**Background**
We mould construction toys for a large toy company that reopens our price every year. It wants a radio-driven, tracked building-block robot for children from eight up. One kit builds five robots. This brief covers the low one, with a bumper, a rear wing and two LED eyes. Children build it, drive it indoors, take it apart and start again.

**Goals**
- Drive on a hard floor at 0.35 m/s or more, turn on the spot, and climb a 10° ramp.
- Clear 10 mm under the hull.
- Run 0.4 h on a charge at 3.7 V and 2.2 W, and charge from a 5 V USB micro-B lead.
- Obey a phone or a 2.4 GHz handset at 20 m indoors.
- Let the head be tilted by hand and stay where it is put.
- Build and come apart by hand, with at most 20 N to slide an axle.

**Constraints**
- 100,000 kits a year, at an ex-works aim of €14 a kit.
- Within 240 mm long, 210 mm wide and 140 mm high in every pose, and at most 450 g.
- Blocks must fit our existing system:
  - 8 mm grid
  - pin holes of 4.9 mm, counterbored 6.2 x 0.8 mm at both ends
  - cross axles 4.8 mm across with 1.84 mm ribs
  - studs of 4.8 x 1.7 mm
- Electric toy safety to EN IEC 62115: no reaching the battery without a tool, and no harm from a lasting stall.
- We are injection moulders and buy in electrical and metal parts. One mould may take 2,000 press hours a year at 15 s a shot. Our best moulds hold 0.01 mm on a fit; common ones hold 0.1 mm.

# The design

**What the floor asks of each track**

I size the drive at the mass limit, 450 g, or 4.4 N. Plastic tracks drag, and I take 0.2 of the weight for that. On the 10° ramp the pull is 4.4 x (0.17 + 0.20) = 1.6 N, or 0.8 N a side. I want links that a child can join, at 12 mm pitch, on a ten-tooth sprocket. One turn then moves 120 mm of track, an effective radius of 19.1 mm, so each sprocket needs about 16 mN m.

Turning on the spot needs a motor for each track. A small brushed can motor gives 12,000 rpm free and 1.8 mN m at stall on 3.7 V. Through 51.3:1, with 90 % at each of four meshes, that is 1.8 x 51.3 x 0.66 = 61 mN m at stall. I rate the drive at a third of it, 20 mN m. Free speed is 12,000 / 51.3 = 234 rpm, or 0.47 m/s. On the level the drag takes 8 mN m, which leaves about 0.40 m/s.

Bought gearmotors would save design work, but at €14 a kit I won't pay another firm for small mouldings. A worm would need fewer gears. At perhaps 40 % efficiency it would stall at 37 mN m and waste charge. I choose spur gears of module 0.5: 20:30, 10:30, 10:30 and 10:38. The three middle gears on each side are copies of one piece, so a robot has six of it.

**Two drives in a flat hull**

Motors lying fore and aft would need right-angle gears. I lay them across the hull, tail to tail, with their shafts parallel to the sprocket axles. From the middle to the outer face of a pinion is 33.5 mm, and the case is 71.8 mm wide. Their shaft ends stay 0.6 mm apart.

The drive axle is 25 mm above the floor. The case reaches 12 mm below it and so clears the floor by 13 mm. Inside there is 10.5 mm from the axle to the case floor, and the 38-tooth wheel has a tip radius of 9.85 mm. Forty teeth would reach 10.35 mm and leave only 0.15 mm, so 38 it is.

Each train sits on one moulded plate with three pressed steel pins and the motor's nose. The plate drops into cradles in the lower case, and turned over it serves the other side. The bores pressed on shaft and pins have only 0.03 to 0.04 mm of grip, so the pinion and the plate go into our best moulds.

The cell holds 3.7 V x 0.3 Ah = 1.11 Wh, which gives 0.50 h at 2.2 W. It lies under the main board, clear of the printed antenna. Two stalled motors take 1.4 A, and the cell can give 3 A. A resettable 1.5 A fuse guards the board, and each motor has a thermal protector for a long stall.

**Links, wheels and a loop with no tensioner**

A rubber belt would grip better, but it is a bought part, and a child can't build it. I make 23 links a side in acetal, which springs and slides well. Stubs of 2.2 mm snap through 1.6 mm mouths into the next link. That makes 4.6 million links a year. One cavity gives 480,000 shots in 2,000 hours, so I need at least ten and take 16.

The sprocket drives a 3 mm bar on each link. In front an eight-tooth idler fills the loop, and a plain roller carries the top. I reckon on about 3 mm of slack in a pulled loop, and 6 mm to lift a bar out of a wheel; this needs trying.

At stall the track pulls 61 / 19.1 = 3.2 N. The cross axle in the sprocket then sees about 7 MPa in torsion (61 x 1.84 / 16). The idler's stub axle overhangs its frame. With both runs tight and half the robot's weight on it, it carries 8.6 N at 13.5 mm, and 116 / 7.2 gives 16 MPa. The drive axle overhangs about as far; bending and torsion together come to some 20 MPa, a third of acetal's yield at about 60.

**Blocks that hold and let go**

Beams, panels and case are ABS, which is stiff and takes colour. Pins, axles and the drive's gears are acetal. Beams part at half thickness, so that both counterbores draw from the mould. Blocks with crossing holes need side cores. Inside the side bracket's corner these cores cross, so they must draw one after the other.

A cross hole that gripped its whole axle would make the force depend on every flank. Mine grips only the four tips, by 0.02 mm over 2 mm, and clears the ribs. I estimate 11 to 16 N to slide it. Pins have a 4.8 mm body in the 4.9 mm hole and hold by sprung ridges. Their lips are ramped both ways, so that they also come out.

The bumper's worst steady load comes when a blade tip catches a chair leg. Floor grip limits the push: at a friction of 0.5 it is 2.2 N, 84 mm from the middle. The short axle beside the nose beam takes 2.2 x 80 / 7.2 = 24 MPa, also well below yield; a hit at speed is to be tested.

**A head that stays put**

A motor for the head would cost money and charge for no asked use. The head turns on a cross axle in two slit eyes of 4.75 mm, which spring onto the 4.8 mm axle. I estimate 34 N mm of friction when new and 20 once the plastic relaxes. The head is about 40 g. Even with all of it at the eyes' middle, 22 mm ahead, it asks for less than 9 N mm. Two 24-tooth thumb wheels turn it.

The chest cover lifts 10.5° by hand and its struts follow; they carry no power. Two flaps clip onto bars in the bumper.

Each eye has 25 LEDs in a black mask, and four more light its rim. A plugged four-core lead feeds them, so the child never handles bare wire.

**From factory to floor**

We stick in the cell, screw the board over it, drop in both gear trains, plug up and close the case with four screws. The eyes also leave us closed. The child pins frames and deck on top, then adds front, chest, struts, arms, wing and head. The track frames go on next, then the sprockets, and the last link closes each track. To change a cell, the hull first comes out of the robot. Then an adult undoes the four screws, lifts out the trains and unscrews the board.

**Check against the brief**

- Size: met. With flaps forward it is 218 of 240 mm long; it is 184 of 210 mm wide over the wing tips, and under 126 of 140 mm high with the head right back.
- Mass: met by estimate, 380 of 450 g.
- Clearance: met, 13 mm against 10.
- Speed: about 0.40 m/s by sum; to be tested, since the drag is assumed.
- Ramp: torque is enough, 16 of 20 mN m. Grip is to be tested: hard cleats need a friction above 0.18.
- Turning on the spot: torque is enough by sum. At a friction of 0.5 the tracks' scrubbing asks 0.5 x 4.4 x 84 / (4 x 112) = 0.41 N a side, which with the drag makes 16 mN m. To be tested.
- Running time: 0.50 h by sum; to be tested.
- Charging: met, with a micro-B socket, for plug bodies up to 11 mm wide. They only just fit between the head's lead and the switch.
- Radio range: to be tested.
- Head: holds by estimate; to be tested after long storage.
- Hand force: 11 to 16 N for each cross hole by estimate; to be tested, as is the pins' force. A fit 0.01 mm tighter would ask 17 to 24 N, above the 20 allowed, so the grip has to be shortened to about 1.6 mm. The head's axle holds two blocks, and to slide it through both at once would need 22 to 32 N. So the building guide has each block pushed on from its own end of the axle, before they are pinned to the head beam, which leaves 11 to 16 N. To take the head apart, the child must first unpin both blocks and then pull each off its own end. The guide has to show this too, since an axle pulled while both are pinned still asks 22 to 32 N. On the axles of the struts and the bumper sit pairs of bushes, which must go on and come off one by one. The right wing slides onto its axle and into the back cover at once, and so asks 22 to 32 N: missed. The guide must join both wings to the cover first, then lower them onto their lower cross blocks, already on the axles; that path has to be worked out. An axle connector with an axle right through it would grip over 4.8 mm, not 2, and ask 26 to 38 N; its middle needs a stop or less grip, which the model lacks.
- Block system: met at the sections of axles (4.8 mm, ribs 1.84) and studs (4.8 x 1.7 mm). The axle holes of idler and roller lie off the 8 mm grid, where the loop needs them: missed. The loop has to be redrawn with both on the grid, or the exception agreed. The track frame's upright has its pin holes 8 mm apart; shared out evenly up to the roller, they would step by 7.6 mm. The last place below the roller's axle has only a pocket, since two counterbores there would lie 0.3 mm apart. The thumb wheels have no pin holes: 8 mm from the axle a counterbore would reach out to 11.1 mm, past the root of the teeth at 10.65 mm, and 4 mm out each way it would cut into the hub. Missed at the holes of the blades and the track links, which have a counterbore at one end only. At the other end a blade's skin slopes too low toward the tip, and a link's hinge fork stands in the way. Room for these counterbores has to be worked out before we cut the moulds, or the holes left out where none of the five robots pins anything. This one pins nothing in them. The model doesn't have these counterbores yet. Missed also at the inner ends of the holes in the power unit's case, the frames' sides, the chest cover and the chin. A pin's lips have room there, but a 6.2 mm counterbore doesn't: the room is 5.8 to 6 mm wide in the case and the frames, and under the skin of the other two there is less than the 3.1 mm it needs above the hole's middle. This robot's pins go in from the outer ends. The inner ends, too, have to be settled before we cut the moulds.
- Safety: the cell is behind screws, which meets that point; the stall is to be tested.
- Volume: met by adding cavities until each mould stays within its hours. A cavity gives 4.8 pieces a kit: the links need 10, this robot's 42 black and tan short pins 9.
- Price: not costed; mouldings, bought parts and labour have still to be summed against €14. The moulded gear trains, repeated pieces and unpowered poses serve it.

Some weak spots stay open. The axle fits depend on moulds that hold 0.01 mm. There is no slipping clutch, so a forced track loads the gears; their teeth have to be worked out for that, or a clutch added. There are no encoders, so straight running depends on matched motors, which we must order as such. The nose hangs on two upright pins, less than 4 mm from the edge that it pries on. Holding the robot level by its nose loads them with many times its weight, and I expect the nose to come off. It must be picked up by the hull. A child will still grab the nose, and a robot that drops can hurt. Before release the nose must also be tied to the front frame, well behind those pins and clear of the struts' cross bar, and a lift by it tried. This need is missed so far, and the model doesn't have the tie. The frame's front bar has no free hole for it, and the block on the cross bar stands in the middle of its way, so its path and its hold have still to be worked out.

design.py (build123d, millimetres) builds the pieces and their assembly, and ends with product, the parts list, where each made piece names the folder of its shop programs. Its other words: bodies: what moves as one, the first standing still; joins: how the copies of a body hold; joints: a tree, each at 0 in the pose drawn; flexible: thin and springy; stops: copies that meet at the end of a range; loops: pins that close a linkage; couples: gears, screws, belts and cables; rolls: how it runs on the floor; cables: drawn only; order: each copy with the way it comes from, and how far; show: about six seconds of the product at work; along: threaded on before the wire is fixed; yearly: how many are made in a year; spec: the ratings, loads, sizes and flows of such a product; drives: what moves each axis. Part 1 of 3:

FILE: design.py
"""Tracked building-block robot: the low build of a five-in-one kit, with bumper, wing and two LED eyes."""
import math
from contextlib import contextmanager
from functools import cache

from build123d import *


# The block system; its axle and stud fits need moulds that hold 0.01, where common moulding holds 0.1
M = 8  # grid
PLAY = 0.1  # each block stands this far inside its cell
THICK = M - 2 * PLAY  # a beam, along its holes
WIDE = 7.4  # a beam, across its holes
HOLE, RUNNING_HOLE = 4.9, 5.05
TIGHT_HOLE, SLIT = 4.75, 1  # a slit eye, which an axle springs open
COUNTERBORE, COUNTERBORE_DEEP = 6.2, 0.8
CATCH = THICK / 2 - COUNTERBORE_DEEP  # from a hole's middle to the step that a pin's lip holds on
PIN, PIN_COLLAR, PIN_SLOT, PIN_SLOT_LONG = 4.8, 5.9, 2, 6.7  # a pin's body clears its hole; it grips by its sprung ridges, and rocks on them where two blocks' pitches differ
PIN_BARB, PIN_RIDGE, FRICTION_RIDGE = 0.3, 0.05, 0.1  # how far a prong's lip and ridge stand out of its hole
MIDDLE_SLOT = (1.2, 7.2)  # a long pin's middle is slotted too; its two strips spring, and slide through a hole with about 6 N
PIN_BORE, PIN_WAIST = 3, 2.7  # the bore at its mouths, and where its two cores meet
AXLE, AXLE_RIB = 4.8, 1.84
GRIP, RIB_PLAY = 0.02, 0.06  # a cross hole grips only the four tips of its axle and clears the ribs' flanks: 11 to 16 N to slide, under 10 MPa in the wall
LAND, CROSS_LAND = 1.4, 1  # a pin hole and a cross hole have no draft for this far each side of the grip's middle
STUD, STUD_HIGH, PLATE_HIGH, BRICK_HIGH = 4.8, 1.7, 3.2, 9.6
CLIP_BAR, CLIP_BORE, CLIP_THROAT = 3.2, 3.15, 2.9  # a clip springs over its bar, and then grips it as a slit eye does
DRAFT, SHUT_OFF = 0.6, 3  # the second on edges along which a mould's halves shut on each other
SKIN = 1.3
CORNER, COVE, ROOT = 1, 0.8, 0.5  # inside radii: from wall to wall, from wall to floor, and at the foot of a rib
COLLAR_FLATS, DIMPLE, DIMPLE_DEEP = 5, 2.2, 0.4  # room for the vestige of a gate: on a pin's collar, and in the floor of an axle socket

# Tracks; places are (y, z)
TRACK_X, LINK_PITCH, LINK_WIDE, LINK_LONG = 56, 12, 37.6, 11.2
LINK_PLATE, LINK_PLATE_AT, CLEAT_PITCH, CLEAT_WIDE = 1.2, 2.8, 4, 1.2
LINK_BAR, LINK_STUB, LINK_EYE, LINK_WINDOW = 3, 2.2, 2.44, 11
LINK_RING, LINK_RING_BORE, LINK_DOME, LINK_RIB = 7.6, COUNTERBORE, 4, 1.1
CHEEK_X, FORK_X = (2.7, 3.9), (4.1, 5.5)
DRIVE, ROLLER = (0, 25), (-24, 55.5)
IDLER = (-78.5, 21.3)  # it fills the front of the loop: pulled, the 23 links keep 3 mm of slack, and lifting them out of a wheel takes 6
DRIVE_TEETH, IDLER_TEETH, SPROCKET_DISC, SPROCKET_RIM, IDLER_RIM, TOOTH_TIP = 10, 8, 4.4, 30, 23, 0.9
ROLLER_X, ROLLER_LONG = 55, 13.8
DRIVE_PHASE, IDLER_PHASE = -84, -102.5  # where the lowest notch points, from the rear upward
FLOOR_LINKS, IDLER_LINKS, RISING_LINKS, FALLING_LINKS, WRAPPED_LINKS = 7, 3, 5, 3, 4  # and one lies on the roller
ROLLER_LINK, ROLLER_LINK_BEHIND, RIDE = 4.6, 4, 5.7  # its heading, how far its rear hinge lies behind the roller, and how high above its axis
DRIVE_R = LINK_PITCH / 2 / math.sin(math.pi / DRIVE_TEETH)
IDLER_R = LINK_PITCH / 2 / math.sin(math.pi / IDLER_TEETH)
TREAD = DRIVE[1] - DRIVE_R  # from a link's hinge to the tips of its cleats

# Power unit, about its seam at the height of the drive axle
CASE_WIDE, CASE_FRONT, CASE_REAR, CASE_HALF = 9 * M - 2 * PLAY, -68 + PLAY, 12 - PLAY, 12
HUMP_WIDE, HUMP_HIGH, HUMP_COVE = 5 * M - 2 * PLAY, 20 - PLAY, 0.4
CASE_WALL, CASE_FLOOR, CASE_CORNER, LAP, RIB = 1.8, 1.5, 3, 1.2, 1.4
SIDE_SOCKETS, FRONT_SOCKET_X = (-56, -8), 24
TOP_SOCKETS = [(x, y) for x in (16, -16) for y in (-56, -24, 8)]
SOCKET_END, LIP_ROOM, LEAD_IN = THICK / 2 + 0.05, 5.8, 0.3  # every socket is blind: its floor from its middle, and the room behind its step
CASE_SCREWS = [(30.5, 7), (-30.5, 7), (7, -61.5), (-7, -61.5)]
SCREW_LONG, SCREW_PILOT, SCREW_HOLE, SCREW_WELL, SCREW_SEAT = 8, 1.6, 2.2, 4.2, 1.5
MODULE, SHIFT, BACKLASH = 0.5, 0.3, 0.1
MOTOR_TEETH, WHEEL_TEETH, PINION_TEETH, OUTPUT_TEETH = 20, 30, 10, 38
WHEEL_FACE, PINION_FACE, MOTOR_PINION_FACE, THRUST, GEAR_STEP = 2.5, 4, 2.7, 0.3, 3.6  # the motor's pinion leaves room for its gate at the case's wall
GEAR_PIN, GEAR_PIN_LONG, GEAR_PIN_OUT = 2, 10, 1  # ISO 2338; its free end stands this far out of its gear, and lies in the case
GEAR_Y = [-MODULE * (OUTPUT_TEETH + PINION_TEETH + k * (WHEEL_TEETH + PINION_TEETH)) / 2 for k in range(3)]
GEAR_X = [23 + k * GEAR_STEP for k in range(3)]  # the middle of each compound gear, from the output forward
GEAR_LONG = WHEEL_FACE + PINION_FACE + 2 * THRUST
GEAR_POST, MOTOR_CRADLE = (2.4, 3.8), (21, 22.6)  # the post under a gear pin's free end, along x and y; the rib under a motor, from x to x
OUTPUT_X, OUTPUT_FACE, OUTPUT_HUB, OUTPUT_JOURNAL, OUTPUT_PIVOT = 20.2, 3, 7.6, 6.6, 4
GEAR_PLATE_X, GEAR_PLATE_THICK, GEAR_PLATE_HIGH, GEAR_PLATE_GRIP, CRADLE_Y = 16.6, 1.6, 10, 0.03, (-6, -26)
MOTOR_Y = GEAR_Y[2] - MODULE * (WHEEL_TEETH + MOTOR_TEETH) / 2
MOTOR_X, MOTOR_LONG, MOTOR_D, MOTOR_FLATS = 28.9, 25, 20, 15  # FA-130 outline; x of its front face
MOTOR_NOSE, MOTOR_NOSE_LONG, MOTOR_TAIL, MOTOR_TAIL_LONG, MOTOR_STUB = 6.15, 1.7, 10, 2.3, 1.3  # the shaft's stub stands out of the tail
MOTOR_SHAFT, MOTOR_SHAFT_LONG, MOTOR_SHAFT_FLAT = 2, 5, 0.6  # the front end is cut to order
MOTOR_PINION_X = MOTOR_X + MOTOR_NOSE_LONG + 0.2
RATIO = OUTPUT_TEETH / PINION_TEETH * (WHEEL_TEETH / PINION_TEETH) ** 2 * WHEEL_TEETH / MOTOR_TEETH
BOARD_WIDE, BOARD_FRONT, BOARD_REAR, BOARD_THICK, BOARD_Z = 32, -36, 9.6, 1.2, -1
BOARD_SCREWS, BOARD_NOTCH = [(13.2, -31), (-13.2, 0.4)], 2.5
USB_X, SWITCH_X, SWITCH_Y, LEAD_X, LAMP_AT = 0.8, 11.2, 7, -10.3, (-1.7, 1.6)
LEAD_SOCKET, LEAD_GRIP, LEAD_BOOT = (9.9, 7.6, 4.8), (11, 12, 7), (8, 4, 4)  # JST PH side entry, and its plug's overmould: wide, long, high
SWITCH_TRAVEL, SWITCH_SPARE = 1.5, 0.35  # the cap has this much more room at each end
SWITCH_REACH, SWITCH_TIP_ROOM = 3.15, 0.45  # PCM12: to its lever's tip; the cap stands clear of that, so that a push lands on the case
USB_PLUG, USB_Z, USB_RECESS = (13, 8.8), 1.7, 0.8  # room for the body of a USB micro-B plug; the width is at the seam
CELL, CELL_X, CELL_Y, PAD_THICK = (20.5, 32, 7), 4.2, -10, 1  # 702030 with its protection board; it lies clear of the antenna
SOCKET_Y, MOTOR_SOCKET_X, SOCKET_PITCH, PLUG_HIGH = -29.4, 7, 2, 8  # JST PH; the cell's socket is in the middle

# Upper works; places are (y, z)
DECK_Z = 49
NOSE_Y, CROSS_BEAM_Y = -120, -88
COVER_PIVOT, COVER_LONG = (-16, 81), 32
STRUT_X, STRUT_PIVOT, STRUT_OFFSET = 24, (-64, DECK_Z), 16
STRUT_ANGLE = math.degrees(math.atan2(3, 4))
FLAP_X, FLAP_REACH, FLAP_LONG, FLAP_HIGH, FLAP_SET = 16, 10, 20, 16, 7
ARM_Y, ARM_Z = 8, 65
WING_AXLE_Y, WING_Y, WING_Z = 32, 48, 81
HEAD_PIVOT, HEAD_TILT, THUMB_TEETH = (16, 81), 28, 24

# Eyes, from their backs forward
EYE_X, EYE, EYE_CORNER, EYE_WALL, EYE_BACK, EYE_FRONT = 24, 32, 4.6, 1.4, 4, 20
EYE_OPENING, EYE_OPENING_CORNER, EYE_LIP, EYE_STACK, STACK_FLATS = 26, 3.3, 1.2, 28.4, 27.8
WINDOW_Z, MASK_Z, EYE_BOARD_Z, EYE_BOARD, EYE_BOARD_THICK = 17.6, 15.6, 14.6, 28.7, 1
LED_ROWS, LED_PITCH, LED_DOT, MASK, MASK_RECESS, RIM_LED = 5, 3.2, 2.3, 22.6, 0.5, 12.75  # four more LEDs stand this far from the middle, under the rim
EYE_HOOK_X, EYE_HOOK_Z, EYE_HOOK_WIDE, EYE_BARB, EYE_POCKET = 7, 10, 3, 14.9, 15  # the last two from the middle
EYE_POSTS, EYE_PAD, EYE_PAD_THICK, EYE_PAD_SQUEEZED = (11, 9), 4, 2, 1.35
CORE, CORE_PITCH, WIRE = 1.1, 1.2, 0.9  # the eyes' two ribbons, and the wires in the power unit
RIBBON_SLOT, RIBBON_Z, RIBBON_BEND, TIE_WIDE, TIE_Y = 5.5, 2.9, 3.3, 1.8, 11
EYE_SOCKET_Y, EYE_SOCKET_PITCH, EYE_PLUG_HIGH = 7.2, 1.5, 7  # JST ZH; the supply comes in above the middle, and goes on from as far below

X, Y, Z = Vector(1, 0, 0), Vector(0, 1, 0), Vector(0, 0, 1)
SIDES = {"left": 1, "right": -1}
ON_BASE = (Align.CENTER, Align.CENTER, Align.MIN)


# ---------------------------------------------------------------- features that the blocks share

def polar(r, angle):
    return r * math.cos(math.radians(angle)), r * math.sin(math.radians(angle))


def at(x, y, z, axis=Z, along=None):
    """A place: the piece's z along axis, its x along along."""
    return Plane((x, y, z), x_dir=along or (Y if abs(axis.X) > 0.9 else X), z_dir=axis).location


def circle(d):
    with BuildSketch() as s:
        Circle(d / 2)
    return s.sketch


def oblong(x0, x1, y0, y1, r=0):
    with BuildSketch() as s:
        with Locations(((x0 + x1) / 2, (y0 + y1) / 2)):
            Rectangle(abs(x1 - x0), abs(y1 - y0))
        if r:
            fillet(s.vertices(), r)
    return s.sketch


def polygon(*corners):
    with BuildSketch() as s:
        Polygon(*corners, align=None)
    return s.sketch


def octagon(size):
    """The eye's outline, set in evenly to that size."""
    with BuildSketch() as s:
        Rectangle(size, size)
        chamfer(s.vertices(), EYE_CORNER - (EYE - size) * (1 - math.sqrt(0.5)))
    return s.sketch


def cross(tips=0.0, flanks=0.0):
    """The section of a cross axle, or of a hole that is so much larger."""
    with BuildSketch() as s:
        Rectangle(M, AXLE_RIB + flanks)
        Rectangle(AXLE_RIB + flanks, M)
        Circle((AXLE + tips) / 2, mode=Mode.INTERSECT)
    return s.sketch


def prism(outline, z0, z1, taper=DRAFT):
    """An outline that lies at z0, drawn to z1 with draft."""
    with BuildPart() as p:
        extrude(outline, abs(z1 - z0), dir=Z, taper=taper)
    return (p.part if z1 > z0 else p.part.mirror(Plane.XY)).translate((0, 0, z0))


def slab(outline, half=THICK / 2, taper=DRAFT):
    """An outline drafted both ways from the parting."""
    with BuildPart() as p:
        add(prism(outline, 0, half, taper))
        mirror(about=Plane.XY)
    return p.part


def opening(outline, half=THICK / 2, web=0.0, taper=DRAFT):
    """What two cores take out of a slab, one from each face."""
    with BuildPart() as p:
        add(prism(outline, half, web / 2, taper))
        mirror(about=Plane.XY)
    return p.part


def turned(*corners):
    """A profile of (radius, z), revolved."""
    with BuildPart() as p:
        with BuildSketch(Plane.XZ):
            Polygon(*corners, align=None)
        revolve(axis=Axis.Z)
    return p.part


def lean(depth, angle=DRAFT):
    return depth * math.tan(math.radians(angle))


def rounded(outline, r=CORNER):
    """An outline with a radius in each corner that points outward."""
    with BuildSketch() as s:
        for face in outline.faces():
            add(Face(face.outer_wire().offset_2d(-r, Kind.INTERSECTION).offset_2d(r, Kind.ARC)))
    return s.sketch


def hollow(outline, z0, z1, taper=DRAFT, corner=CORNER):
    """A pocket that opens at z0, with its corners rounded and a cove round its floor at z1."""
    with BuildPart() as p:
        add(prism(rounded(outline, corner), z0, z1, taper))
        fillet(p.edges().filter_by_position(Axis.Z, z1 - 0.01, z1 + 0.01), COVE)
    return p.part


def feet(part, level):
    """The edges where ribs and bosses stand free on the floor at that level."""
    floors = part.faces().filter_by(Plane.XY).filter_by_position(Axis.Z, level - 0.01, level + 0.01)
    return [edge for floor in floors for wire in floor.inner_wires() for edge in wire.edges()]


@cache
def pin_hole(d=HOLE):
    half = [(d / 2, LAND), (d / 2 + 0.03, CATCH), (COUNTERBORE / 2 - 0.03, CATCH), (COUNTERBORE / 2 + 0.03, CATCH + 2), (0, CATCH + 2)]
    return turned(*[(r, -z) for r, z in reversed(half)], *half)


@cache
def pin_socket(depth=M):
    """A pin hole that is cored from one side, +z."""
    end = THICK / 2 - depth
    return turned((0, end), (HOLE / 2, end), (HOLE / 2, CATCH), (COUNTERBORE / 2 - 0.03, CATCH), (COUNTERBORE / 2 + 0.03, CATCH + 2), (0, CATCH + 2))


@cache
def blind_socket():
    """A pin hole, open toward +z, that is closed behind the pin's lips."""
    with BuildPart() as p:
        add(pin_hole() & prism(circle(M), -CATCH, M, 0))
        add(turned((0, -CATCH), (LIP_ROOM / 2, -CATCH), (LIP_ROOM / 2, 0.4 - SOCKET_END), (HOLE / 2, -SOCKET_END), (0, -SOCKET_END)))
    return p.part


def cross_mouth(depth):
    """From z = 0 down to a cross hole's grip: the lead-in, and a drafted stretch that only guides the axle."""
    with BuildPart() as p:
        add(prism(cross(2 * lean(depth) - GRIP, 2 * lean(depth) + RIB_PLAY), 0, -depth))
        add(turned((0, 0), (AXLE / 2 + LEAD_IN, 0), (AXLE / 2 - LEAD_IN, -2 * LEAD_IN), (0, -2 * LEAD_IN)))
    return p.part


@cache
def cross_hole(half=THICK / 2):
    with BuildPart() as p:
        with Locations((0, 0, half)):
            add(cross_mouth(half - CROSS_LAND))
        mirror(about=Plane.XY)
        add(prism(cross(-GRIP, RIB_PLAY), -CROSS_LAND, CROSS_LAND, 0))
    return p.part


@cache
def cross_socket(depth=THICK):
    """A cross hole from z = 0 downward; it grips at its far end, behind the axle's chamfer."""
    mouth = depth - 2 * CROSS_LAND - 0.4
    with BuildPart() as p:
        add(cross_mouth(mouth))
        add(prism(cross(-GRIP, RIB_PLAY), -mouth, -depth, 0))
    return p.part


@cache
def blind_cross_socket():
    """With a dimple in its floor, for the gate on an axle's end."""
    with BuildPart() as p:
        add([cross_socket(), prism(circle(DIMPLE), -THICK, -THICK - DIMPLE_DEEP, 15)])
    return p.part


@cache
def web_pockets():
    """The four small pockets between two holes of a beam."""
    with BuildPart() as p:
        add(opening(polygon((0, 1.4), (1.05, 2.65), (-1.05, 2.65)), web=2.8, taper=2))
        mirror(about=Plane.XZ)
    return p.part


@cache
def flutes(length):
    """Four grooves along a connector, between the ribs of its cross."""
    with BuildPart() as p:
        with BuildSketch():
            with PolarLocations(WIDE / 2 + 0.3, 4, 45):
                Rectangle(1.2, 1.2, rotation=45)
        extrude(amount=length / 2, both=True)
    return p.part


def gear_outline(teeth, module=MODULE, shift=0.0, backlash=BACKLASH):
    """Involute teeth of 20 degrees, one of them on +x."""
    pitch = module * teeth / 2
    base, tip, root = pitch * math.cos(math.radians(20)), pitch + module * (1 + shift), pitch - module * (1.25 - shift)
    involute = lambda r: math.tan(a := math.acos(min(base / r, 1))) - a
    thick = module * (math.pi / 2 + 2 * shift * math.tan(math.radians(20))) - backlash / 2
    half = lambda r: math.degrees(thick / 2 / pitch + involute(pitch) - involute(r))
    start = max(base, root)
    with BuildLine() as tooth:
        for side in (-1, 1):
            ThreePointArc(*[polar(r, side * half(r)) for r in (start, (start + tip) / 2, tip)])
            if start > root:
                Line(*[polar(r, side * half(r)) for r in (root, start)])
        Line(polar(tip, -half(tip)), polar(tip, half(tip)))
        Line(polar(root, half(root)), polar(root, 360 / teeth - half(root)))
    return Face(Wire([edge.rotate(Axis.Z, 360 * k / teeth) for k in range(teeth) for edge in tooth.edges()]))


def under_roof(facets, drop=0.0):
    """All that lies under some flat facets, each through three points, lowered by drop."""
    with BuildPart() as p:
        Box(160, 160, 160)
        for a, b, c in ([Vector(v) for v in facet] for facet in facets):
            normal = (b - a).cross(c - a).normalized()
            normal *= math.copysign(1, normal.Z)
            split(bisect_by=Plane(a - normal * drop, z_dir=normal), keep=Keep.BOTTOM)
    return p.part


def mirrored(piece):
    with BuildPart() as p:
        add(piece)
        mirror(about=Plane.YZ, mode=Mode.REPLACE)
    return p.part


# ---------------------------------------------------------------- pins, axles and bushes

def prong(cells=1, ridge=PIN_RIDGE):
    """One end of a pin, from the middle of its collar along +z. Ridge and lip are the hole's own circle, set out along x,
    so that they pass it as the slot closes; the lip has a ramp each way, and the kit comes apart by hand."""
    r, end, catch, barb = HOLE / 2, cells * M - 0.15, (cells - 0.5) * M + CATCH, PIN_BARB + ridge
    slots = [(end - PIN_SLOT_LONG, end + M)] + [MIDDLE_SLOT] * (cells - 1)
    with BuildPart() as swellings:
        with Locations((ridge, 0)):
            add(turned((0, catch - 1.8), (r - 0.2, catch - 1.8), (r, catch - 1.3), (r, catch - 0.5), (r - 0.2, catch - 0.1), (0, catch - 0.1)))
        with Locations((barb, 0)):
            add(turned((0, catch), (r - barb - 0.05, catch), (r, catch + 0.28), (r, catch + 0.38), (r - 0.4, end), (0, end)))
        split(bisect_by=Plane.YZ.offset(PIN_SLOT / 4))
        mirror(about=Plane.YZ)
    with BuildPart() as p:
        add(turned((0, 0), (PIN_COLLAR / 2, 0), (PIN_COLLAR / 2, 0.7), (PIN / 2, 0.7), (PIN / 2, catch + 0.2), (r - 0.45, end), (0, end)))
        Box(M, COLLAR_FLATS, 2 * end + M, mode=Mode.INTERSECT)
        add(swellings.part)
        if cells > 1:  # a low belly, halfway along the strips
            with Locations((0, 0, M / 2)):
                add(turned((0, -1.8), (r - 0.1, -1.8), (r + GRIP / 2, -1), (r + GRIP / 2, 1), (r - 0.1, 1.8), (0, 1.8)))
        add(turned((0, 0), (PIN_WAIST / 2, 0), (PIN_BORE / 2, end), (0, end)), mode=Mode.SUBTRACT)
        with BuildSketch(Plane.XZ):
            add([oblong(-PIN_SLOT / 2, PIN_SLOT / 2, z0, z1, 0.6) for z0, z1 in slots])
        extrude(amount=M, both=True, mode=Mode.SUBTRACT)
    return p.part


def cross_shaft(z0, z1, lead_in=(0.4, 0.4)):
    with BuildPart() as p:
        add(prism(cross(), z0, z1, 0))
        add(turned((0, z0), (AXLE / 2 - lead_in[0], z0), (AXLE / 2 + 0.5, z0 + 1), (AXLE / 2 + 0.5, z1 - 1), (AXLE / 2 - lead_in[1], z1), (0, z1)), mode=Mode.INTERSECT)
    return p.part


def make_pin(ridge=PIN_RIDGE):
    with BuildPart() as p:
        add(prong(ridge=ridge))
        mirror(about=Plane.XY)
    return p.part


def make_friction_pin():
    return make_pin(FRICTION_RIDGE)


def make_long_pin():
    with BuildPart() as p:
        add(prong(2))
        add(prong(), rotation=(180, 0, 0))
    return p.part


def make_axle_pin():
    with BuildPart() as p:
        add(prong())
        add(cross_shaft(-M + 0.2, 0, (0.4, -0.4)))
        Cylinder(PIN / 2, 0.7, align=ON_BASE)
    return p.part


def make_half_pin():
    with BuildPart() as p:
        add(prong())
        add(turned((PIN_WAIST / 2, 0), (STUD / 2, 0), (STUD / 2, 0.2 - STUD_HIGH), (STUD / 2 - 0.2, -STUD_HIGH), (PIN_BORE / 2, -STUD_HIGH)))
    return p.part


def make_axle(cells):
    with BuildPart() as p:
        add(cross_shaft(-cells * M / 2 + 0.2, cells * M / 2 - 0.2))
    return p.part


def make_stop_axle(cells):
    """Its head lies in a counterbore, at z = 0."""
    with BuildPart() as p:
        add(cross_shaft(0, cells * M - 0.2, (-0.4, 0.4)))
        Cylinder(PIN_COLLAR / 2, COUNTERBORE_DEEP, align=ON_BASE)
    return p.part


DRIVE_AXLE_X = 26  # where the drive axle bottoms in its socket


def make_drive_axle():
    """Five cells, from its inboard end; the collar is shut in between the power unit and the track frame."""
    with BuildPart() as p:
        add(cross_shaft(0.2, 5 * M - 0.2))
        with Locations((0, 0, CASE_WIDE / 2 - DRIVE_AXLE_X)):
            Cylinder(PIN_COLLAR / 2, COUNTERBORE_DEEP, align=ON_BASE)
    return p.part


def make_bush(long=THICK):
    half, waist = long / 2, 3.4
    with BuildPart() as p:
        add(turned((0, -half), (WIDE / 2, -half), (WIDE / 2, 1.1 - half), (waist, 1.5 - half), (waist, half - 1.5), (WIDE / 2, half - 1.1), (WIDE / 2, half), (0, half)))
        add(cross_hole(half), mode=Mode.SUBTRACT)
    return p.part


def make_half_bush():
    return make_bush(M / 2 - 2 * PLAY)


def make_axle_connector():
    with BuildPart() as p:
        Cylinder(WIDE / 2, 2 * M - 2 * PLAY)
        add(flutes(2 * M), mode=Mode.SUBTRACT)
        with Locations(at(0, 0, M - PLAY), at(0, 0, PLAY - M, -Z)):
            add(cross_socket(M - PLAY), mode=Mode.SUBTRACT)
    return p.part


def make_roller():
    """It turns on its axle, right under the track."""
    half, bore = ROLLER_LONG / 2, RUNNING_HOLE / 2
    with BuildPart() as p:
        add(turned((bore, 0), (bore + lean(half), half - LEAD_IN), (bore + LEAD_IN, half), (WIDE / 2, half), (WIDE / 2, 0)))
        mirror(about=Plane.XY)
    return p.part


def eye_connector(hole):
    """An eye with a short axle on its side."""
    with BuildPart() as p:
        add(slab(circle(THICK)))
        with Locations(at(0, 0, 0, X)):
            add(cross_shaft(M / 2 - 0.5, 1.5 * M - 0.2, (-0.4, 0.4)))
            Cylinder(PIN_COLLAR / 2, M / 2 - PLAY + 0.05, align=ON_BASE)
        add(hole, mode=Mode.SUBTRACT)
    return p.part


def make_strut_sleeve():
    return eye_connector(pin_hole(RUNNING_HOLE))


def make_strut_foot():
    return eye_connector(sunk_cross_hole())


ELBOW_STRAIGHT, ELBOW_BEND = 6, 8


def make_elbow():
    straight, bend = ELBOW_STRAIGHT, ELBOW_BEND
    end = straight + bend
    with BuildPart() as p:
        with BuildLine() as path:
            Line((PLAY, 0), (straight, 0))
            CenterArc((straight, bend), bend, -90, 90)
            Line((end, bend), (end, end - PLAY))
        with BuildSketch(Plane.YZ.offset(PLAY)):
            Circle(WIDE / 2)
        sweep(path=path.line)
        with Locations(at(PLAY, 0, 0, -X), at(end, end - PLAY, 0, Y)):
            add(blind_cross_socket(), mode=Mode.SUBTRACT)
        with BuildSketch(mode=Mode.PRIVATE) as slot:  # cored from below
            with Locations(Vector(straight, bend) + Vector(polar(bend, -45))):
                SlotOverall(4.6, 2.6, rotation=45)
        add(prism(slot.sketch, -WIDE / 2, 1.8, 1), mode=Mode.SUBTRACT)
    return p.part


# ---------------------------------------------------------------- beams and cross blocks

BARREL_FROM = 1


def block(cells):
    """A straight block along x, a letter to each cell: z or y a pin hole that way, t a tight, slit one along z,
    Z or Y a cross hole, o a round end with an axle socket."""
    holes = [k for k, c in enumerate(cells) if c != "o"]
    ends = ((holes[0], -1), (holes[-1], 1))
    wide = WIDE + 0.1 if set(cells) <= set("zZ") else THICK
    tools = {"z": pin_hole(), "y": pin_hole(), "t": pin_hole(TIGHT_HOLE), "Z": cross_hole(), "Y": cross_hole()}
    with BuildPart() as p:
        with BuildSketch(mode=Mode.PRIVATE) as plan:
            if len(holes) > 1:
                add(oblong(holes[0] * M, holes[-1] * M, -wide / 2, wide / 2))
            for k, way in ends:
                if cells[k] in "yY":
                    add(oblong(k * M, k * M + way * M / 2, -wide / 2, wide / 2))
                else:
                    with Locations((k * M, 0)):
                        Circle(wide / 2)
        add(slab(plan.sketch))
        for k, way in ends:
            if cells[k] in "yY":
                with BuildSketch(Plane.XZ):
                    add(oblong(k * M, k * M + way * M, -M, M))
                    with Locations((k * M, 0)):
                        Circle(THICK / 2, mode=Mode.SUBTRACT)
                extrude(amount=M, both=True, mode=Mode.SUBTRACT)
        for k, way in ends:
            if 0 <= k + way < len(cells):
                reach = 1.5 * M - PLAY
                with Locations(at(k * M, 0, 0, X * way)):
                    Cylinder(WIDE / 2, reach, align=ON_BASE)
                with Locations(at(k * M + way * reach, 0, 0, X * way)):
                    add(blind_cross_socket(), mode=Mode.SUBTRACT)
                if cells[k] == "y":  # the hole's barrel stands free underneath
                    with BuildSketch(Plane.XZ.offset(BARREL_FROM)):
                        add(oblong(k * M - way * M / 2, k * M + way * CATCH, -M, M))
                        with Locations((k * M, 0)):
                            Circle(WIDE / 2, mode=Mode.SUBTRACT)
                    extrude(amount=M, mode=Mode.SUBTRACT)
        for k in holes:
            with Locations(at(k * M, 0, 0, Y if cells[k] in "yY" else Z)):
                add(tools[cells[k]], mode=Mode.SUBTRACT)
            if cells[k] == "t":  # the slit faces the rear
                add(opening(oblong(k * M - SLIT, k * M, -M, 0)), mode=Mode.SUBTRACT)
            if cells[k:k + 2] == "zz":
                with Locations(((k + 0.5) * M, 0)):
                    add(web_pockets(), mode=Mode.SUBTRACT)
    return p.part


BLOCKS = {"beam_2": "zz", "beam_5": "zzzzz", "cross_beam": "zyzyzyz", "head_beam": "zyzyzyzyz", "cross_block": "Yzz", "neck_block": "yt",
          "cross_post": "zzyy", "wing_block": "zyz", "arm_root": "zzyo", "arm_tip": "ozz"}


def make_block(kind):
    return block(BLOCKS[kind])


def make_tee_connector():
    with BuildPart() as p:
        add(block("ozo"))
        with Locations(at(0, 0, 0, X), at(2 * M, 0, 0, X)):
            add(flutes(M), mode=Mode.SUBTRACT)
    return p.part


def make_long_arm():
    """A beam of half thickness on an axle socket."""
    with BuildPart() as p:
        with BuildSketch(mode=Mode.PRIVATE) as plan:
            add(oblong(M / 2, 4 * M, -WIDE / 2 - 0.05, WIDE / 2 + 0.05))
            with Locations((4 * M, 0)):
                Circle(WIDE / 2 + 0.05)
        add(prism(plan.sketch, 0, -THICK / 2))
        with Locations(at(PLAY - M / 2, 0, 0, X)):
            Cylinder(WIDE / 2, M + 1.2, align=ON_BASE)
        with Locations(at(PLAY - M / 2, 0, 0, -X)):
            add(blind_cross_socket(), mode=Mode.SUBTRACT)
        with Locations((3 * M, 0), (4 * M, 0)):
            add(prism(circle(COUNTERBORE), 0, -COUNTERBORE_DEEP), mode=Mode.SUBTRACT)
            add(pin_hole(), mode=Mode.SUBTRACT)
        with Locations((2.5 * M, 0), (3.5 * M, 0)):
            add(web_pockets(), mode=Mode.SUBTRACT)
        add(prism(oblong(M - 1, 2.2 * M, -2.3, 2.3, 0.8), 0, SKIN - THICK / 2), mode=Mode.SUBTRACT)  # cored from behind
    return p.part


def flat_beam(runs, special=None):
    """A beam of straight runs in one plane, with a hole in each cell; special gives other holes by their place."""
    holes, webs = {}, []
    with BuildSketch() as plan:
        for a, b in ((Vector(a), Vector(b)) for a, b in runs):
            way, count = (b - a).normalized(), round((b - a).length / M)
            spots = [a + (b - a) * k / count for k in range(count + 1)]
            holes |= {(round(v.X, 1), round(v.Y, 1)): v for v in spots}
            webs += [at(*(u + v) / 2, Z, way) for u, v in zip(spots, spots[1:]) if (v - u).length > M - 0.4]
            with Locations(at(*(a + b) / 2, Z, way)):
                SlotCenterToCenter((b - a).length, WIDE + 0.1)
    with BuildPart() as p:
        add(slab(Face(plan.face().outer_wire())))
        for key, spot in holes.items():
            with Locations(spot):
                add((special or {}).get(key, pin_hole()), mode=Mode.SUBTRACT)
        with Locations(*webs):
            add(web_pockets(), mode=Mode.SUBTRACT)
    return p.part


@cache
def sunk_cross_hole():
    with BuildPart() as p:
        add(opening(circle(COUNTERBORE), web=2 * CATCH, taper=2))
        add(cross_hole(CATCH))
    return p.part


L_RUNS = [((0, 0), (4 * M, 0)), ((0, 0), (0, 2 * M))]


def make_l_beam():
    """The rear posts come from the same mould."""
    return flat_beam(L_RUNS, {(2 * M, 0): sunk_cross_hole(), (3 * M, 0): sunk_cross_hole()})


def make_nose_beam():
    return flat_beam(L_RUNS, {(0, M): sunk_cross_hole(), (0, 2 * M): sunk_cross_hole()})


def make_yoke():
    runs = [((-4 * M, 0), (4 * M, 0)), ((-M, M), (M, M)), ((-M, 0), (-M, M)), ((M, 0), (M, M))]
    return flat_beam(runs, {(-4 * M, 0): cross_hole(), (4 * M, 0): cross_hole()})


def make_bulkhead():
    runs = [((-3 * M, 0), (3 * M, 0))]
    for s in SIDES.values():
        runs += [((s * 3 * M, 0), (s * 3 * M, 2 * M)), ((s * 2 * M, 0), (s * 2 * M, 2 * M)), ((s * 2 * M, 2 * M), (s * 3 * M, 2 * M))]
    return flat_beam(runs)


def make_track_frame():
    """The drive axle turns in it; the stub axles of idler and roller stand fast in cross holes."""
    knee, last = (-9 * M, DRIVE[1]), (ROLLER[0], DRIVE[1] + 3 * M)
    pocket = opening(oblong(-2.3, 2.3, -1.8, 1.8, 0.6), web=1.6)  # the last place on the grid is too near the roller's axle for a pin
    return flat_beam([(DRIVE, knee), (knee, IDLER), ((ROLLER[0], DRIVE[1]), last), (last, ROLLER)],
                     {DRIVE: pin_hole(RUNNING_HOLE), IDLER: sunk_cross_hole(), ROLLER: sunk_cross_hole(), last: pocket})


FRAME_SIDE_HOLES = [k * M for k in (-3, -1, 1, 3)]


def make_frame():  # five by seven cells
    x, y, half = 2 * M, 3 * M, THICK / 2
    with BuildPart() as p:
        add(slab(oblong(-x - half, x + half, -y - half, y + half, 0.6)))
        with BuildSketch(mode=Mode.PRIVATE) as inside:
            add(oblong(half - x, x - half, half - y, y - half))
            for spot in FRAME_SIDE_HOLES[1:3]:
                add(oblong(CATCH - x, x - CATCH, spot - 3, spot + 3))
        add(opening(inside.sketch), mode=Mode.SUBTRACT)
        for s in SIDES.values():
            with Locations(*[(s * x, k * M) for k in (-2, 0, 2)], (0, s * y)):
                add(pin_hole(), mode=Mode.SUBTRACT)
            with Locations(*[at(s * x, spot, 0, X * s) for spot in FRAME_SIDE_HOLES]):
                add(pin_socket(), mode=Mode.SUBTRACT)
            for spot in (-y, y):  # room for a pin's lips in the corners
                add(opening(oblong(s * 5.5, s * (x - CATCH), spot - 2.9, spot + 2.9)), mode=Mode.SUBTRACT)
    return p.part


BRACKET_ARM = 4


def make_side_bracket():
    half = THICK / 2
    with BuildPart() as p:
        with BuildSketch(mode=Mode.PRIVATE) as plan:
            add(oblong(-half, half, -half, 2 * M + half, 0.6))
            add(oblong(-half, BRACKET_ARM * M + half, 2 * M - half, 2 * M + half, 0.6))
        add(slab(plan.sketch))
        with Locations(at(0, 0, 0, X), at(0, M, 0, X)):
            add(pin_hole(), mode=Mode.SUBTRACT)
        with Locations(*[at(k * M, 2 * M, 0, Y) for k in range(1, BRACKET_ARM + 1)]):
            add(pin_hole(), mode=Mode.SUBTRACT)
        with Locations(at(0, 2 * M + THICK / 2, 0, Y)):  # the corner has no room for a pin, and is only cored
            add(prism(oblong(-2.5, 2.5, -2, 2, 0.6), 0, -6.6), mode=Mode.SUBTRACT)
    return p.part


def make_strut_link():
    """The pivot at the origin, and the strut's barrel along y. Turned over, it serves the other side."""
    with BuildPart() as p:
        add(slab(polygon((0.7, -3.6), (STRUT_OFFSET, -THICK / 2), (STRUT_OFFSET, THICK / 2), (0.7, 3.6))))
        add(slab(circle(WIDE + 0.1)))
        with Locations(at(STRUT_OFFSET, 0, 0, Y)):
            Cylinder(THICK / 2, THICK)
            add(cross_hole(), mode=Mode.SUBTRACT)
        add(pin_hole(), mode=Mode.SUBTRACT)
        add(prism(oblong(4, STRUT_OFFSET - 4, -2.3, 2.3, 0.8), -THICK / 2, THICK / 2 - 1.5), mode=Mode.SUBTRACT)  # cored from inboard
    return p.part


# ---------------------------------------------------------------- panels

def make_side_panel():
    r, rear, top = WIDE / 2, 4.5 * M - 0.2, 12
    with BuildPart() as p:
        with BuildSketch(mode=Mode.PRIVATE) as plan:
            with BuildLine():
                Polyline((0, -r), (rear, -r), (rear, top))
                ThreePointArc((rear, top), (16, 9.6), polar(r, 115))
                CenterArc((0, 0), r, 115, 155)
            make_face()
        add(slab(plan.sketch))
        with Locations(*[(k * M, 0) for k in range(5)]):
            add(pin_hole(), mode=Mode.SUBTRACT)
        with Locations(*[((k + 0.5) * M, 0) for k in range(4)]):
            add(web_pockets(), mode=Mode.SUBTRACT)
        add(opening(polygon((8, 4.1), (rear - SKIN, 4.1), (rear - SKIN, 10.6), (25, 9.8), (16, 8.2), (8, 5.8)), web=3, taper=1), mode=Mode.SUBTRACT)
    return p.part


def make_wing_tip():
    r, rear, top = WIDE / 2, 2 * M + WIDE / 2, M + WIDE / 2
    with BuildPart() as p:
        with BuildSketch(mode=Mode.PRIVATE) as plan:
            with BuildLine():
                Line((0, -r), (2 * M, -r))
                CenterArc((2 * M, 0), r, -90, 90)
                Line((rear, 0), (rear, top - r))
                CenterArc((2 * M, top - r), r, 0, 90)
                ThreePointArc((2 * M, top), (5.5, 8.8), polar(r, 140))
                CenterArc((0, 0), r, 140, 130)
            make_face()
        add(slab(plan.sketch))
        add(sunk_cross_hole(), mode=Mode.SUBTRACT)
        with Locations((M, 0), (2 * M, 0), (2 * M, top - r)):
            add(pin_hole(), mode=Mode.SUBTRACT)
        add(opening(polygon((2.4, 4), (11.8, 4), (11.8, 9.7), (6, 7.6)), web=1.6, taper=1), mode=Mode.SUBTRACT)
    return p.part


WING_CELLS, WING_SKIN, WING_TABS, WING_TAB = "yzzzyo", 14, (7, 4 * M), (5.6, 10, 0.7)


def make_wing_panel_left():
    """Along x from its root; y is up and the skin trails toward -z."""
    skin = oblong(M / 2 + 0.2, 4.5 * M, COUNTERBORE / 2 + 0.1, COUNTERBORE / 2 + 1.6)
    with BuildPart() as p:
        add(block(WING_CELLS))
        add(prism(skin, 0, 3.6))
        add(prism(skin, 0, -WING_SKIN))
        wide, long, high = WING_TAB
        for x in WING_TABS:  # two raised tabs run back over the skin
            add(prism(oblong(x - wide / 2, x + wide / 2, COUNTERBORE / 2 + 0.5, COUNTERBORE / 2 + 1.6 + high), 0, -long))
        with Locations(at(4 * M, 0, 0, Y)):
            add([pin_hole(), prism(circle(COUNTERBORE + 0.12), M, CATCH + 1.5)], mode=Mode.SUBTRACT)
    return p.part


def make_wing_panel_right():
    return mirrored(make_wing_panel_left())


BLADE_ROOF = [((0, 0, 4.9), (0, 4, 4.9), (40, 0, 4.1)), ((2, -6.5, 4.8), (2, -14, 1.2), (38, -1.5, 4.1))]
BLADE_HOLES = [1.5 * M, 2.5 * M, 3.5 * M]


def make_blade_left():
    half, tip = WIDE / 2, BLADE_HOLES[-1]
    with BuildPart() as spar:
        add(prism(oblong(PLAY, tip + M, -half, half), 6, -half))
        with BuildSketch(Plane.XZ):
            add(oblong(0, tip, -half, M))
            add(oblong(0, tip + half, 0, M))
            with Locations((tip, 0)):
                Circle(half)
        extrude(amount=M, both=True, mode=Mode.INTERSECT)
        add(under_roof(BLADE_ROOF, SKIN / 2), mode=Mode.INTERSECT)
    with BuildPart() as p:
        add(prism(polygon((PLAY, -8), (2, -13.5), (34, -5.5), (39.8, -1.8), (39.8, 0.6), (34, half), (PLAY, half)), -M, M, 0))
        add(under_roof(BLADE_ROOF), mode=Mode.INTERSECT)
        add(under_roof(BLADE_ROOF, SKIN), mode=Mode.SUBTRACT)
        add(spar.part)
        with Locations(*[at(x, 0, 0, Y) for x in BLADE_HOLES]):
            add(pin_socket(), mode=Mode.SUBTRACT)
        with Locations(at(PLAY, 0, 0, -X)):
            add(blind_cross_socket(), mode=Mode.SUBTRACT)
    return p.part


def make_blade_right():
    return mirrored(make_blade_left())


NOSE_TOP = 4.4
NOSE_ROOF = [((0, 0, NOSE_TOP), (1, 0, NOSE_TOP), (0, 1, NOSE_TOP)), ((0, -28, NOSE_TOP), (1, -28, NOSE_TOP), (0, -41, 3)), ((12, -38, 2.6), (20, -10, 3.3), (31, -12, -4.7))]
NOSE_HOLES = [-M, -2 * M, -3 * M]
NOSE_VENTS = [(x, y) for x in (6.6, 9.4) for y in (-17, -8)]
NOSE_GROOVE, NOSE_SEAM_Y, NOSE_STRIP, NOSE_RELIEF = ((11, -37), (18.1, 2.5)), -26.5, (5.4, 8.2, -38.5, -23), 0.3
NOSE_INTAKE = [(16, -28.6), (20.6, -14.2), (24.2, -16.4), (19.8, -28.6)]


def make_nose_panel_left():
    """About the nose beam's rear hole."""
    inner, rear = M / 2 + PLAY, M / 2 - 0.2
    with BuildPart() as rail:
        add(prism(oblong(inner, M + CATCH, -3.5 * M, 0), NOSE_TOP, -THICK / 2))
        add(prism(oblong(inner, 1.5 * M - PLAY, -M / 2, rear), NOSE_TOP, -THICK / 2))
        add(under_roof(NOSE_ROOF, SKIN / 2), mode=Mode.INTERSECT)
    with BuildPart() as relief:  # a groove along the crease, a seam across, a sunk strip in front and an intake on the flank
        (x0, y0), (x1, y1) = NOSE_GROOVE
        for outline in (polygon((x0 - 0.5, y0), (x0 + 0.5, y0), (x1 + 0.5, y1), (x1 - 0.5, y1)), oblong(NOSE_STRIP[1] - 1, 13, NOSE_SEAM_Y - 0.5, NOSE_SEAM_Y + 0.5),
                        oblong(*NOSE_STRIP), polygon(*reversed(NOSE_INTAKE))):
            add(prism(outline, -M, M, 0))
        add(under_roof(NOSE_ROOF, NOSE_RELIEF), mode=Mode.SUBTRACT)
    with BuildPart() as p:
        add(prism(polygon((inner, -41), (12, -38), (21, -30), (31, -12), (30, -6.5), (19.8, -5), (19.8, rear), (inner, rear)), -2 * M, M, 0))
        add(under_roof(NOSE_ROOF), mode=Mode.INTERSECT)
        add(under_roof(NOSE_ROOF, SKIN), mode=Mode.SUBTRACT)
        add(rail.part)
        with Locations(*[at(M, y, 0, -X) for y in NOSE_HOLES]):
            add(pin_socket(), mode=Mode.SUBTRACT)
        with Locations((M, 0, 0)):
            add(pin_hole(), mode=Mode.SUBTRACT)
        for x, y in NOSE_VENTS:
            add(prism(oblong(x - 0.6, x + 0.6, y - 3.3, y + 3.3, 0.5), NOSE_TOP, NOSE_TOP - 0.4, 0), mode=Mode.SUBTRACT)
        add(relief.part, mode=Mode.SUBTRACT)
    return p.part


def make_nose_panel_right():
    return mirrored(make_nose_panel_left())


CHIN_HALF = 1.5 * M - PLAY


def make_chin():
    """Seen from the side, about its pin holes; x runs to the rear."""
    rear, top, front, bottom, wall, web = THICK / 2, THICK / 2, -29, -9.8, 1.8, 1.6
    with BuildPart() as p:
        with BuildSketch(mode=Mode.PRIVATE) as plan:
            Polygon((rear, top), (front, top), (front, -5), (-12, bottom), (rear, bottom), align=None)
            fillet(plan.vertices().sort_by(Axis.Y)[:3], 5)
        add(slab(plan.sketch, CHIN_HALF))
        with BuildSketch(mode=Mode.PRIVATE) as flank:
            offset(plan.sketch, -wall, kind=Kind.INTERSECTION)
            add(oblong(wall + front, 0, 0, top - 1.3))
            add(oblong(-CATCH, M, -WIDE / 2, M), mode=Mode.SUBTRACT)
        pocket = hollow(flank.sketch, CHIN_HALF, web / 2)
        add([pocket, pocket.mirror(Plane.XY)], mode=Mode.SUBTRACT)
        with Locations(*[at(0, 0, z, X) for z in (-M, 0, M)]):
            add(pin_socket(), mode=Mode.SUBTRACT)
    return p.part


COVER_HALF, COVER_LIFT = 2.5 * M - PLAY, 10.5


def make_chest_cover():
    """About its pivot."""
    half, front, rail = THICK / 2, -COVER_LONG - THICK / 2, 2 * M - CATCH
    with BuildPart() as heels:  # they lie flat against the L beams when the cover is lifted
        with BuildSketch(Plane.YZ):
            face = [Vector(WIDE / 2 + 0.05, z).rotate(Axis.Z, COVER_LIFT) for z in (-4.4, -9.4)]
            Polygon((3, 0), (2, -2.6), *face, (7.9, face[1].Y), (8, 0), align=None)
        extrude(amount=3 * M)
        add(prism(oblong(rail + 0.2, COVER_HALF - COUNTERBORE_DEEP - 0.1, 0, 2 * M), 0, -2 * M), mode=Mode.INTERSECT)
        mirror(about=Plane.YZ)
    with BuildPart() as p:
        with BuildSketch(Plane.YZ) as side:
            add(oblong(front, 0, -half, half))
            fillet(side.vertices().group_by(Axis.X)[0], 1.5)
            Circle(half)
        extrude(amount=COVER_HALF, both=True)
        for y0, y1 in ((CATCH - COVER_LONG, -12.7), (-11.3, 0)):  # the rib between these rests on the bricks
            add(prism(oblong(-rail, rail, y0, y1), -half, half - 1.3), mode=Mode.SUBTRACT)
        with BuildSketch(Plane.YZ):  # room for the lips of the pivot pins
            Circle(2.9)
            add(oblong(-2.9, M, -M, 0))
        extrude(amount=rail, both=True, mode=Mode.SUBTRACT)
        add(heels.part)
        for s in SIDES.values():
            with Locations(*[at(s * 2 * M, -k * M, 0, X * s) for k in range(5)]):
                add(pin_socket(), mode=Mode.SUBTRACT)
        with Locations(*[at(x, -COVER_LONG, 0, -Y) for x in (-M, 0, M)]):
            add(pin_socket(), mode=Mode.SUBTRACT)
    return p.part


BACK_ROOF = [((0, 6, 4), (1, 6, 4), (0, -22, 1.4))]


def make_back_cover():
    """About its axles; the head's arms swing in its two notches."""
    half, tongue, front = 4.5 * M - PLAY, 11, -22
    with BuildPart() as lugs:
        with BuildSketch(Plane.YZ.offset(3.5 * M + PLAY)):
            Circle(WIDE / 2)
            Polygon((-WIDE / 2, 0), (WIDE / 2, 0), (WIDE / 2 + 0.1, M), (-WIDE / 2 - 0.1, M), align=None)
        extrude(amount=THICK)
        add(prism(oblong(3.5 * M + PLAY, 5 * M, -M, M), M, -M), mode=Mode.INTERSECT)
        mirror(about=Plane.YZ)
        add(prism(oblong(-tongue, tongue, front, front + 1.4), 1.4, -2))
        add(under_roof(BACK_ROOF, SKIN / 2), mode=Mode.INTERSECT)
    with BuildPart() as p:
        add(prism(polygon((0, 6), (0, front), (tongue, front), (tongue, 0), (21, 0), (21, -10), (half, -10), (half, 6)), -M, M, 0))
        mirror(about=Plane.YZ)
        add(under_roof(BACK_ROOF), mode=Mode.INTERSECT)
        add(under_roof(BACK_ROOF, SKIN), mode=Mode.SUBTRACT)
        add(lugs.part)
        with Locations(at(half, 0, 0, X), at(-half, 0, 0, -X)):
            add(cross_socket(), mode=Mode.SUBTRACT)
    return p.part


FITTING_FLANGE = 3.4


def make_chest_fitting():
    """From the chest cover's face outward."""
    base, lugs, tip = FITTING_FLANGE, 6.2, 11
    with BuildPart() as p:
        add(prism(circle(14.8), base, 0))
        add(prism(circle(8.8), base, tip))
        with BuildSketch(mode=Mode.PRIVATE) as claws:
            Circle(6.4)
            with PolarLocations(7, 4):
                Rectangle(5, 2.6, mode=Mode.SUBTRACT)
        add(prism(claws.sketch, base, lugs, 1))
        with Locations((0, 0, THICK / 2)):
            add(pin_hole(), mode=Mode.SUBTRACT)
        add(prism(circle(6.8), tip, THICK / 2 + CATCH), mode=Mode.SUBTRACT)
    return p.part


def stud():
    return turned((0, 0), (STUD / 2, 0), (STUD / 2, STUD_HIGH - 0.2), (STUD / 2 - 0.2, STUD_HIGH), (0, STUD_HIGH))


DECK_CELLS = 8


def make_deck_plate():
    x, y, under = M - PLAY, DECK_CELLS * M / 2 - PLAY, PLATE_HIGH - 1.2
    with BuildPart() as p:
        add(prism(oblong(-x, x, -y, y), 0, PLATE_HIGH))
        add(prism(oblong(1.5 - x, x - 1.5, 1.5 - y, y - 1.5), 0, under), mode=Mode.SUBTRACT)
        with GridLocations(0, M, 1, DECK_CELLS - 1):
            Cylinder(3.35, under, align=ON_BASE)
            Cylinder((STUD - GRIP) / 2, under, align=ON_BASE, mode=Mode.SUBTRACT)
        with Locations((0, 0, PLATE_HIGH)):
            with GridLocations(M, M, 2, DECK_CELLS):
                add(stud())
    return p.part


def make_brick():
    with BuildPart() as p:
        add(prism(oblong(-THICK / 2, THICK / 2, PLAY - M, M - PLAY), 0, BRICK_HIGH))
        with GridLocations(0, M, 1, 2):
            add(prism(circle(STUD - GRIP), 0, BRICK_HIGH - 1.2), mode=Mode.SUBTRACT)
            with Locations((0, 0, BRICK_HIGH)):
                add(stud())
        add(prism(oblong(-1.8, 1.8, -M / 2, M / 2), 0, BRICK_HIGH - 1.2), mode=Mode.SUBTRACT)
    return p.part


FLAP_CLIP = 4


def make_tee_bar():
    """The pin along z, and the flap's hinge bar along x."""
    end, shoulder = FLAP_HIGH / 2, FLAP_HIGH / 2 - FLAP_CLIP - 0.15
    half = [(2.3, 1.8), (1.95, 1.8), (1.95, shoulder), (CLIP_BAR / 2, shoulder), (CLIP_BAR / 2, end - 0.3), (CLIP_BAR / 2 - 0.3, end), (0, end)]
    with BuildPart() as p:
        add(prong(ridge=FRICTION_RIDGE))
        add(turned((0, 0), (PIN_COLLAR / 2, 0), (PIN_COLLAR / 2, -1), (1.7, -1), (1.7, M / 2 - FLAP_REACH), (0, M / 2 - FLAP_REACH)))
        with Locations(at(0, 0, M / 2 - FLAP_REACH, X)):
            add(turned(*[(r, -z) for r, z in reversed(half)], *half))
    return p.part

def make_flap():
    """About its hinge, along z."""
    clip, throat = FLAP_HIGH / 2 - FLAP_CLIP, CLIP_THROAT / 2
    with BuildPart() as p:
        with BuildSketch(Plane.XY.offset(clip)):
            Circle(2.9)
            add(oblong(0, 4, -0.8, 0.8))
            Circle(CLIP_BORE / 2, mode=Mode.SUBTRACT)
            Polygon((0, -throat), (0, throat), (-1.6, throat), (-3.2, 1.9), (-3.2, -1.9), (-1.6, -throat), align=None, mode=Mode.SUBTRACT)
        extrude(amount=FLAP_CLIP)
        mirror(about=Plane.XY)
        with BuildSketch():
            add(oblong(3.2, FLAP_LONG, -0.8, 0.8))
        extrude(amount=FLAP_HIGH / 2, both=True)
    return p.part


# ---------------------------------------------------------------- wheels and tracks

def make_track_link():
    """x across, y along; the hinges lie in z = 0, and the tread is toward -z."""
    x, y, hinge, plate = LINK_WIDE / 2, LINK_LONG / 2, LINK_PITCH / 2, -LINK_PLATE_AT - LINK_PLATE
    edge = CLEAT_PITCH - CLEAT_WIDE / 2
    with BuildPart() as cheeks:
        with BuildSketch(Plane.YZ.offset(CHEEK_X[0])):
            Polygon((-3.4, -LINK_PLATE_AT), (edge, -LINK_PLATE_AT), (hinge, -1.9), (hinge, 1.9), (-3.4, 1.9), align=None)
            with Locations((hinge, 0)):
                Circle(1.9)
        extrude(amount=CHEEK_X[1] - CHEEK_X[0])
        add(prism(oblong(*CHEEK_X, -3.4, LINK_PITCH), -LINK_PLATE_AT, 3), mode=Mode.INTERSECT)
    with BuildPart() as forks:
        with BuildSketch(Plane.YZ.offset(FORK_X[0])):
            Polygon((0, -LINK_PLATE_AT), (-hinge + 1.1, 2), (-hinge, -2.3), (-y + 1, -LINK_PLATE_AT), align=None)
            with Locations((-hinge, 0)):
                Circle(2.3)
                Circle(LINK_EYE / 2, mode=Mode.SUBTRACT)
                Polygon((-0.8, 0), (0.8, 0), (0.8, 1.5), (1.2, 2.6), (-1.2, 2.6), (-0.8, 1.5), align=None, mode=Mode.SUBTRACT)
        extrude(amount=FORK_X[1] - FORK_X[0])
        add(prism(oblong(*FORK_X, -LINK_PITCH, 1), -LINK_PLATE_AT, 3), mode=Mode.INTERSECT)
    with BuildPart() as p:
        with BuildSketch(Plane.XY.offset(plate)):
            add(oblong(-x, x, -y, y, 0.5))
        extrude(amount=LINK_PLATE)
        with BuildSketch(Plane.XZ):
            Polygon((-x, plate), (1.2 - x, -TREAD), (x - 1.2, -TREAD), (x, plate), align=None)
        cleat = extrude(amount=CLEAT_WIDE / 2, both=True, mode=Mode.PRIVATE)
        with GridLocations(0, CLEAT_PITCH, 1, 3):
            add(cleat)
        with BuildSketch(Plane.XY.offset(-TREAD)):
            with GridLocations(2 * M, 0, 2, 1):
                Circle(LINK_RING / 2)
            Circle(LINK_DOME / 2 + 0.5)
            add(oblong(-LINK_WINDOW / 2, LINK_WINDOW / 2, edge - 1, y))
            with GridLocations(LINK_WINDOW + LINK_RIB, 0, 2, 1):  # two ribs tie the cleats, beside the windows
                Rectangle(LINK_RIB, LINK_LONG)
        extrude(amount=TREAD + plate)
        with BuildSketch(Plane.XY.offset(-TREAD)):
            with GridLocations(2 * M, 0, 2, 1):
                Circle(HOLE / 2)
            add(oblong(-LINK_WINDOW / 2, LINK_WINDOW / 2, edge, LINK_PITCH))
            add(oblong(-LINK_WINDOW / 2, LINK_WINDOW / 2, -LINK_PITCH, 1 - y))
        extrude(amount=TREAD - LINK_PLATE_AT, mode=Mode.SUBTRACT)
        with BuildSketch(Plane.XY.offset(-TREAD)):  # each hole is counterbored, and a dome stands between them
            with GridLocations(2 * M, 0, 2, 1):
                Circle(LINK_RING_BORE / 2)
            Circle(LINK_DOME / 2 + 0.6)
        extrude(amount=COUNTERBORE_DEEP, mode=Mode.SUBTRACT)
        with BuildSketch(Plane.XZ):
            with BuildLine():
                Polyline((0, -TREAD), (0, COUNTERBORE_DEEP - TREAD), (LINK_DOME / 2, COUNTERBORE_DEEP - TREAD))
                TangentArc((0, -TREAD), (LINK_DOME / 2, COUNTERBORE_DEEP - TREAD), tangent=(1, 0))
            make_face()
        revolve(axis=Axis.Z)
        add([cheeks.part, forks.part])
        with Locations(at(0, hinge, 0, X)):
            Cylinder(LINK_BAR / 2, CHEEK_X[0] + 0.3, align=ON_BASE)
            Cylinder(LINK_STUB / 2, FORK_X[1] - PLAY, align=ON_BASE)
        mirror(about=Plane.YZ)
    return p.part


def notched_disc(teeth):
    """A notch for each link's bar, one of them on +x."""
    r, notch = LINK_PITCH / 2 / math.sin(math.pi / teeth), LINK_BAR / 2 + 0.3
    with BuildSketch() as s:
        Circle(r + TOOTH_TIP)
        with PolarLocations(r, teeth):
            Circle(notch, mode=Mode.SUBTRACT)
            Polygon(polar(notch, -115), (2, -3), (2, 3), polar(notch, 115), align=None, mode=Mode.SUBTRACT)
    return slab(s.sketch, SPROCKET_DISC / 2)


def make_sprocket():
    half = M - PLAY
    with BuildPart() as p:
        add(notched_disc(DRIVE_TEETH))
        add(slab(circle(SPROCKET_RIM), half, 1))
        add(slab(circle(SPROCKET_RIM + 1.6), SPROCKET_DISC / 2 + 1.4, 1))  # a step at the rim's foot
        add(opening(circle(SPROCKET_RIM - 2 * SKIN), half, web=1.6, taper=1), mode=Mode.SUBTRACT)
        with BuildSketch(mode=Mode.PRIVATE) as hub:
            Circle(M)
            with PolarLocations(M, 6):
                Circle(4.2)
        add(slab(hub.sketch, taper=1))
        with PolarLocations(M, 6):
            add(pin_hole(), mode=Mode.SUBTRACT)
        add(cross_hole(), mode=Mode.SUBTRACT)
    return p.part


def make_idler():
    """It turns on its axle between two bushes."""
    with BuildPart() as p:
        add(notched_disc(IDLER_TEETH))
        add(slab(circle(IDLER_RIM)))
        add(opening(circle(IDLER_RIM - 2 * SKIN), web=1.6), mode=Mode.SUBTRACT)
        add(slab(circle(M + 0.4)))
        add(opening(circle(RUNNING_HOLE + 2 * lean(THICK / 2))), mode=Mode.SUBTRACT)
        with Locations(at(0, 0, THICK / 2), at(0, 0, -THICK / 2, -Z)):
            add(turned((0, 0), (RUNNING_HOLE / 2 + LEAD_IN, 0), (RUNNING_HOLE / 2, -LEAD_IN), (0, -LEAD_IN)), mode=Mode.SUBTRACT)
    return p.part


BEVEL_DISC, BEVEL_HIGH = 1.4, M / 2 - 2 * PLAY


def bevel_gear(teeth, d, boss):
    """Its back at z = 0 and its teeth toward +z."""
    with BuildPart() as p:
        with BuildSketch(Plane.XY.offset(BEVEL_DISC)):
            with PolarLocations(d / 2 - 1.6, teeth):
                Rectangle(3.2, 1.1)
            Circle(d / 2 - 2.6)
        extrude(amount=BEVEL_HIGH - BEVEL_DISC)
        add(turned((0, 0), (d / 2 - 0.2, 0), (d / 2 - 0.2, BEVEL_DISC + 0.8), (d / 2 - 1.6, BEVEL_HIGH), (0, BEVEL_HIGH)), mode=Mode.INTERSECT)
        Cylinder(d / 2, BEVEL_DISC, align=ON_BASE)
        with BuildSketch():
            Circle(d / 2 - 1.2 - boss / 2)
            Circle(WIDE / 2 + 0.1, mode=Mode.SUBTRACT)
        extrude(amount=0.4, mode=Mode.SUBTRACT)
        if boss:
            add(prism(circle(WIDE), 0, -boss))
        with Locations((0, 0, (BEVEL_HIGH - boss) / 2)):
            add(cross_hole((BEVEL_HIGH + boss) / 2), mode=Mode.SUBTRACT)
    return p.part


def make_bevel_gear():
    return bevel_gear(12, 12.6, 0)


def make_hub_disc():
    return bevel_gear(20, 18.6, 2)


def make_thumb_gear():
    face = 1.9
    with BuildPart() as p:
        extrude(gear_outline(THUMB_TEETH, 1, -0.1), face, both=True)
        add(opening(circle(18), face, web=1.4), mode=Mode.SUBTRACT)
        add(slab(circle(WIDE), 2.9))
        add(slab(circle(6.6)))
        add(cross_hole(), mode=Mode.SUBTRACT)
    return p.part


# ---------------------------------------------------------------- power unit

def case_plan(half, inset=0.0):
    return oblong(inset - half, half - inset, CASE_FRONT + inset, CASE_REAR - inset, CASE_CORNER - inset)
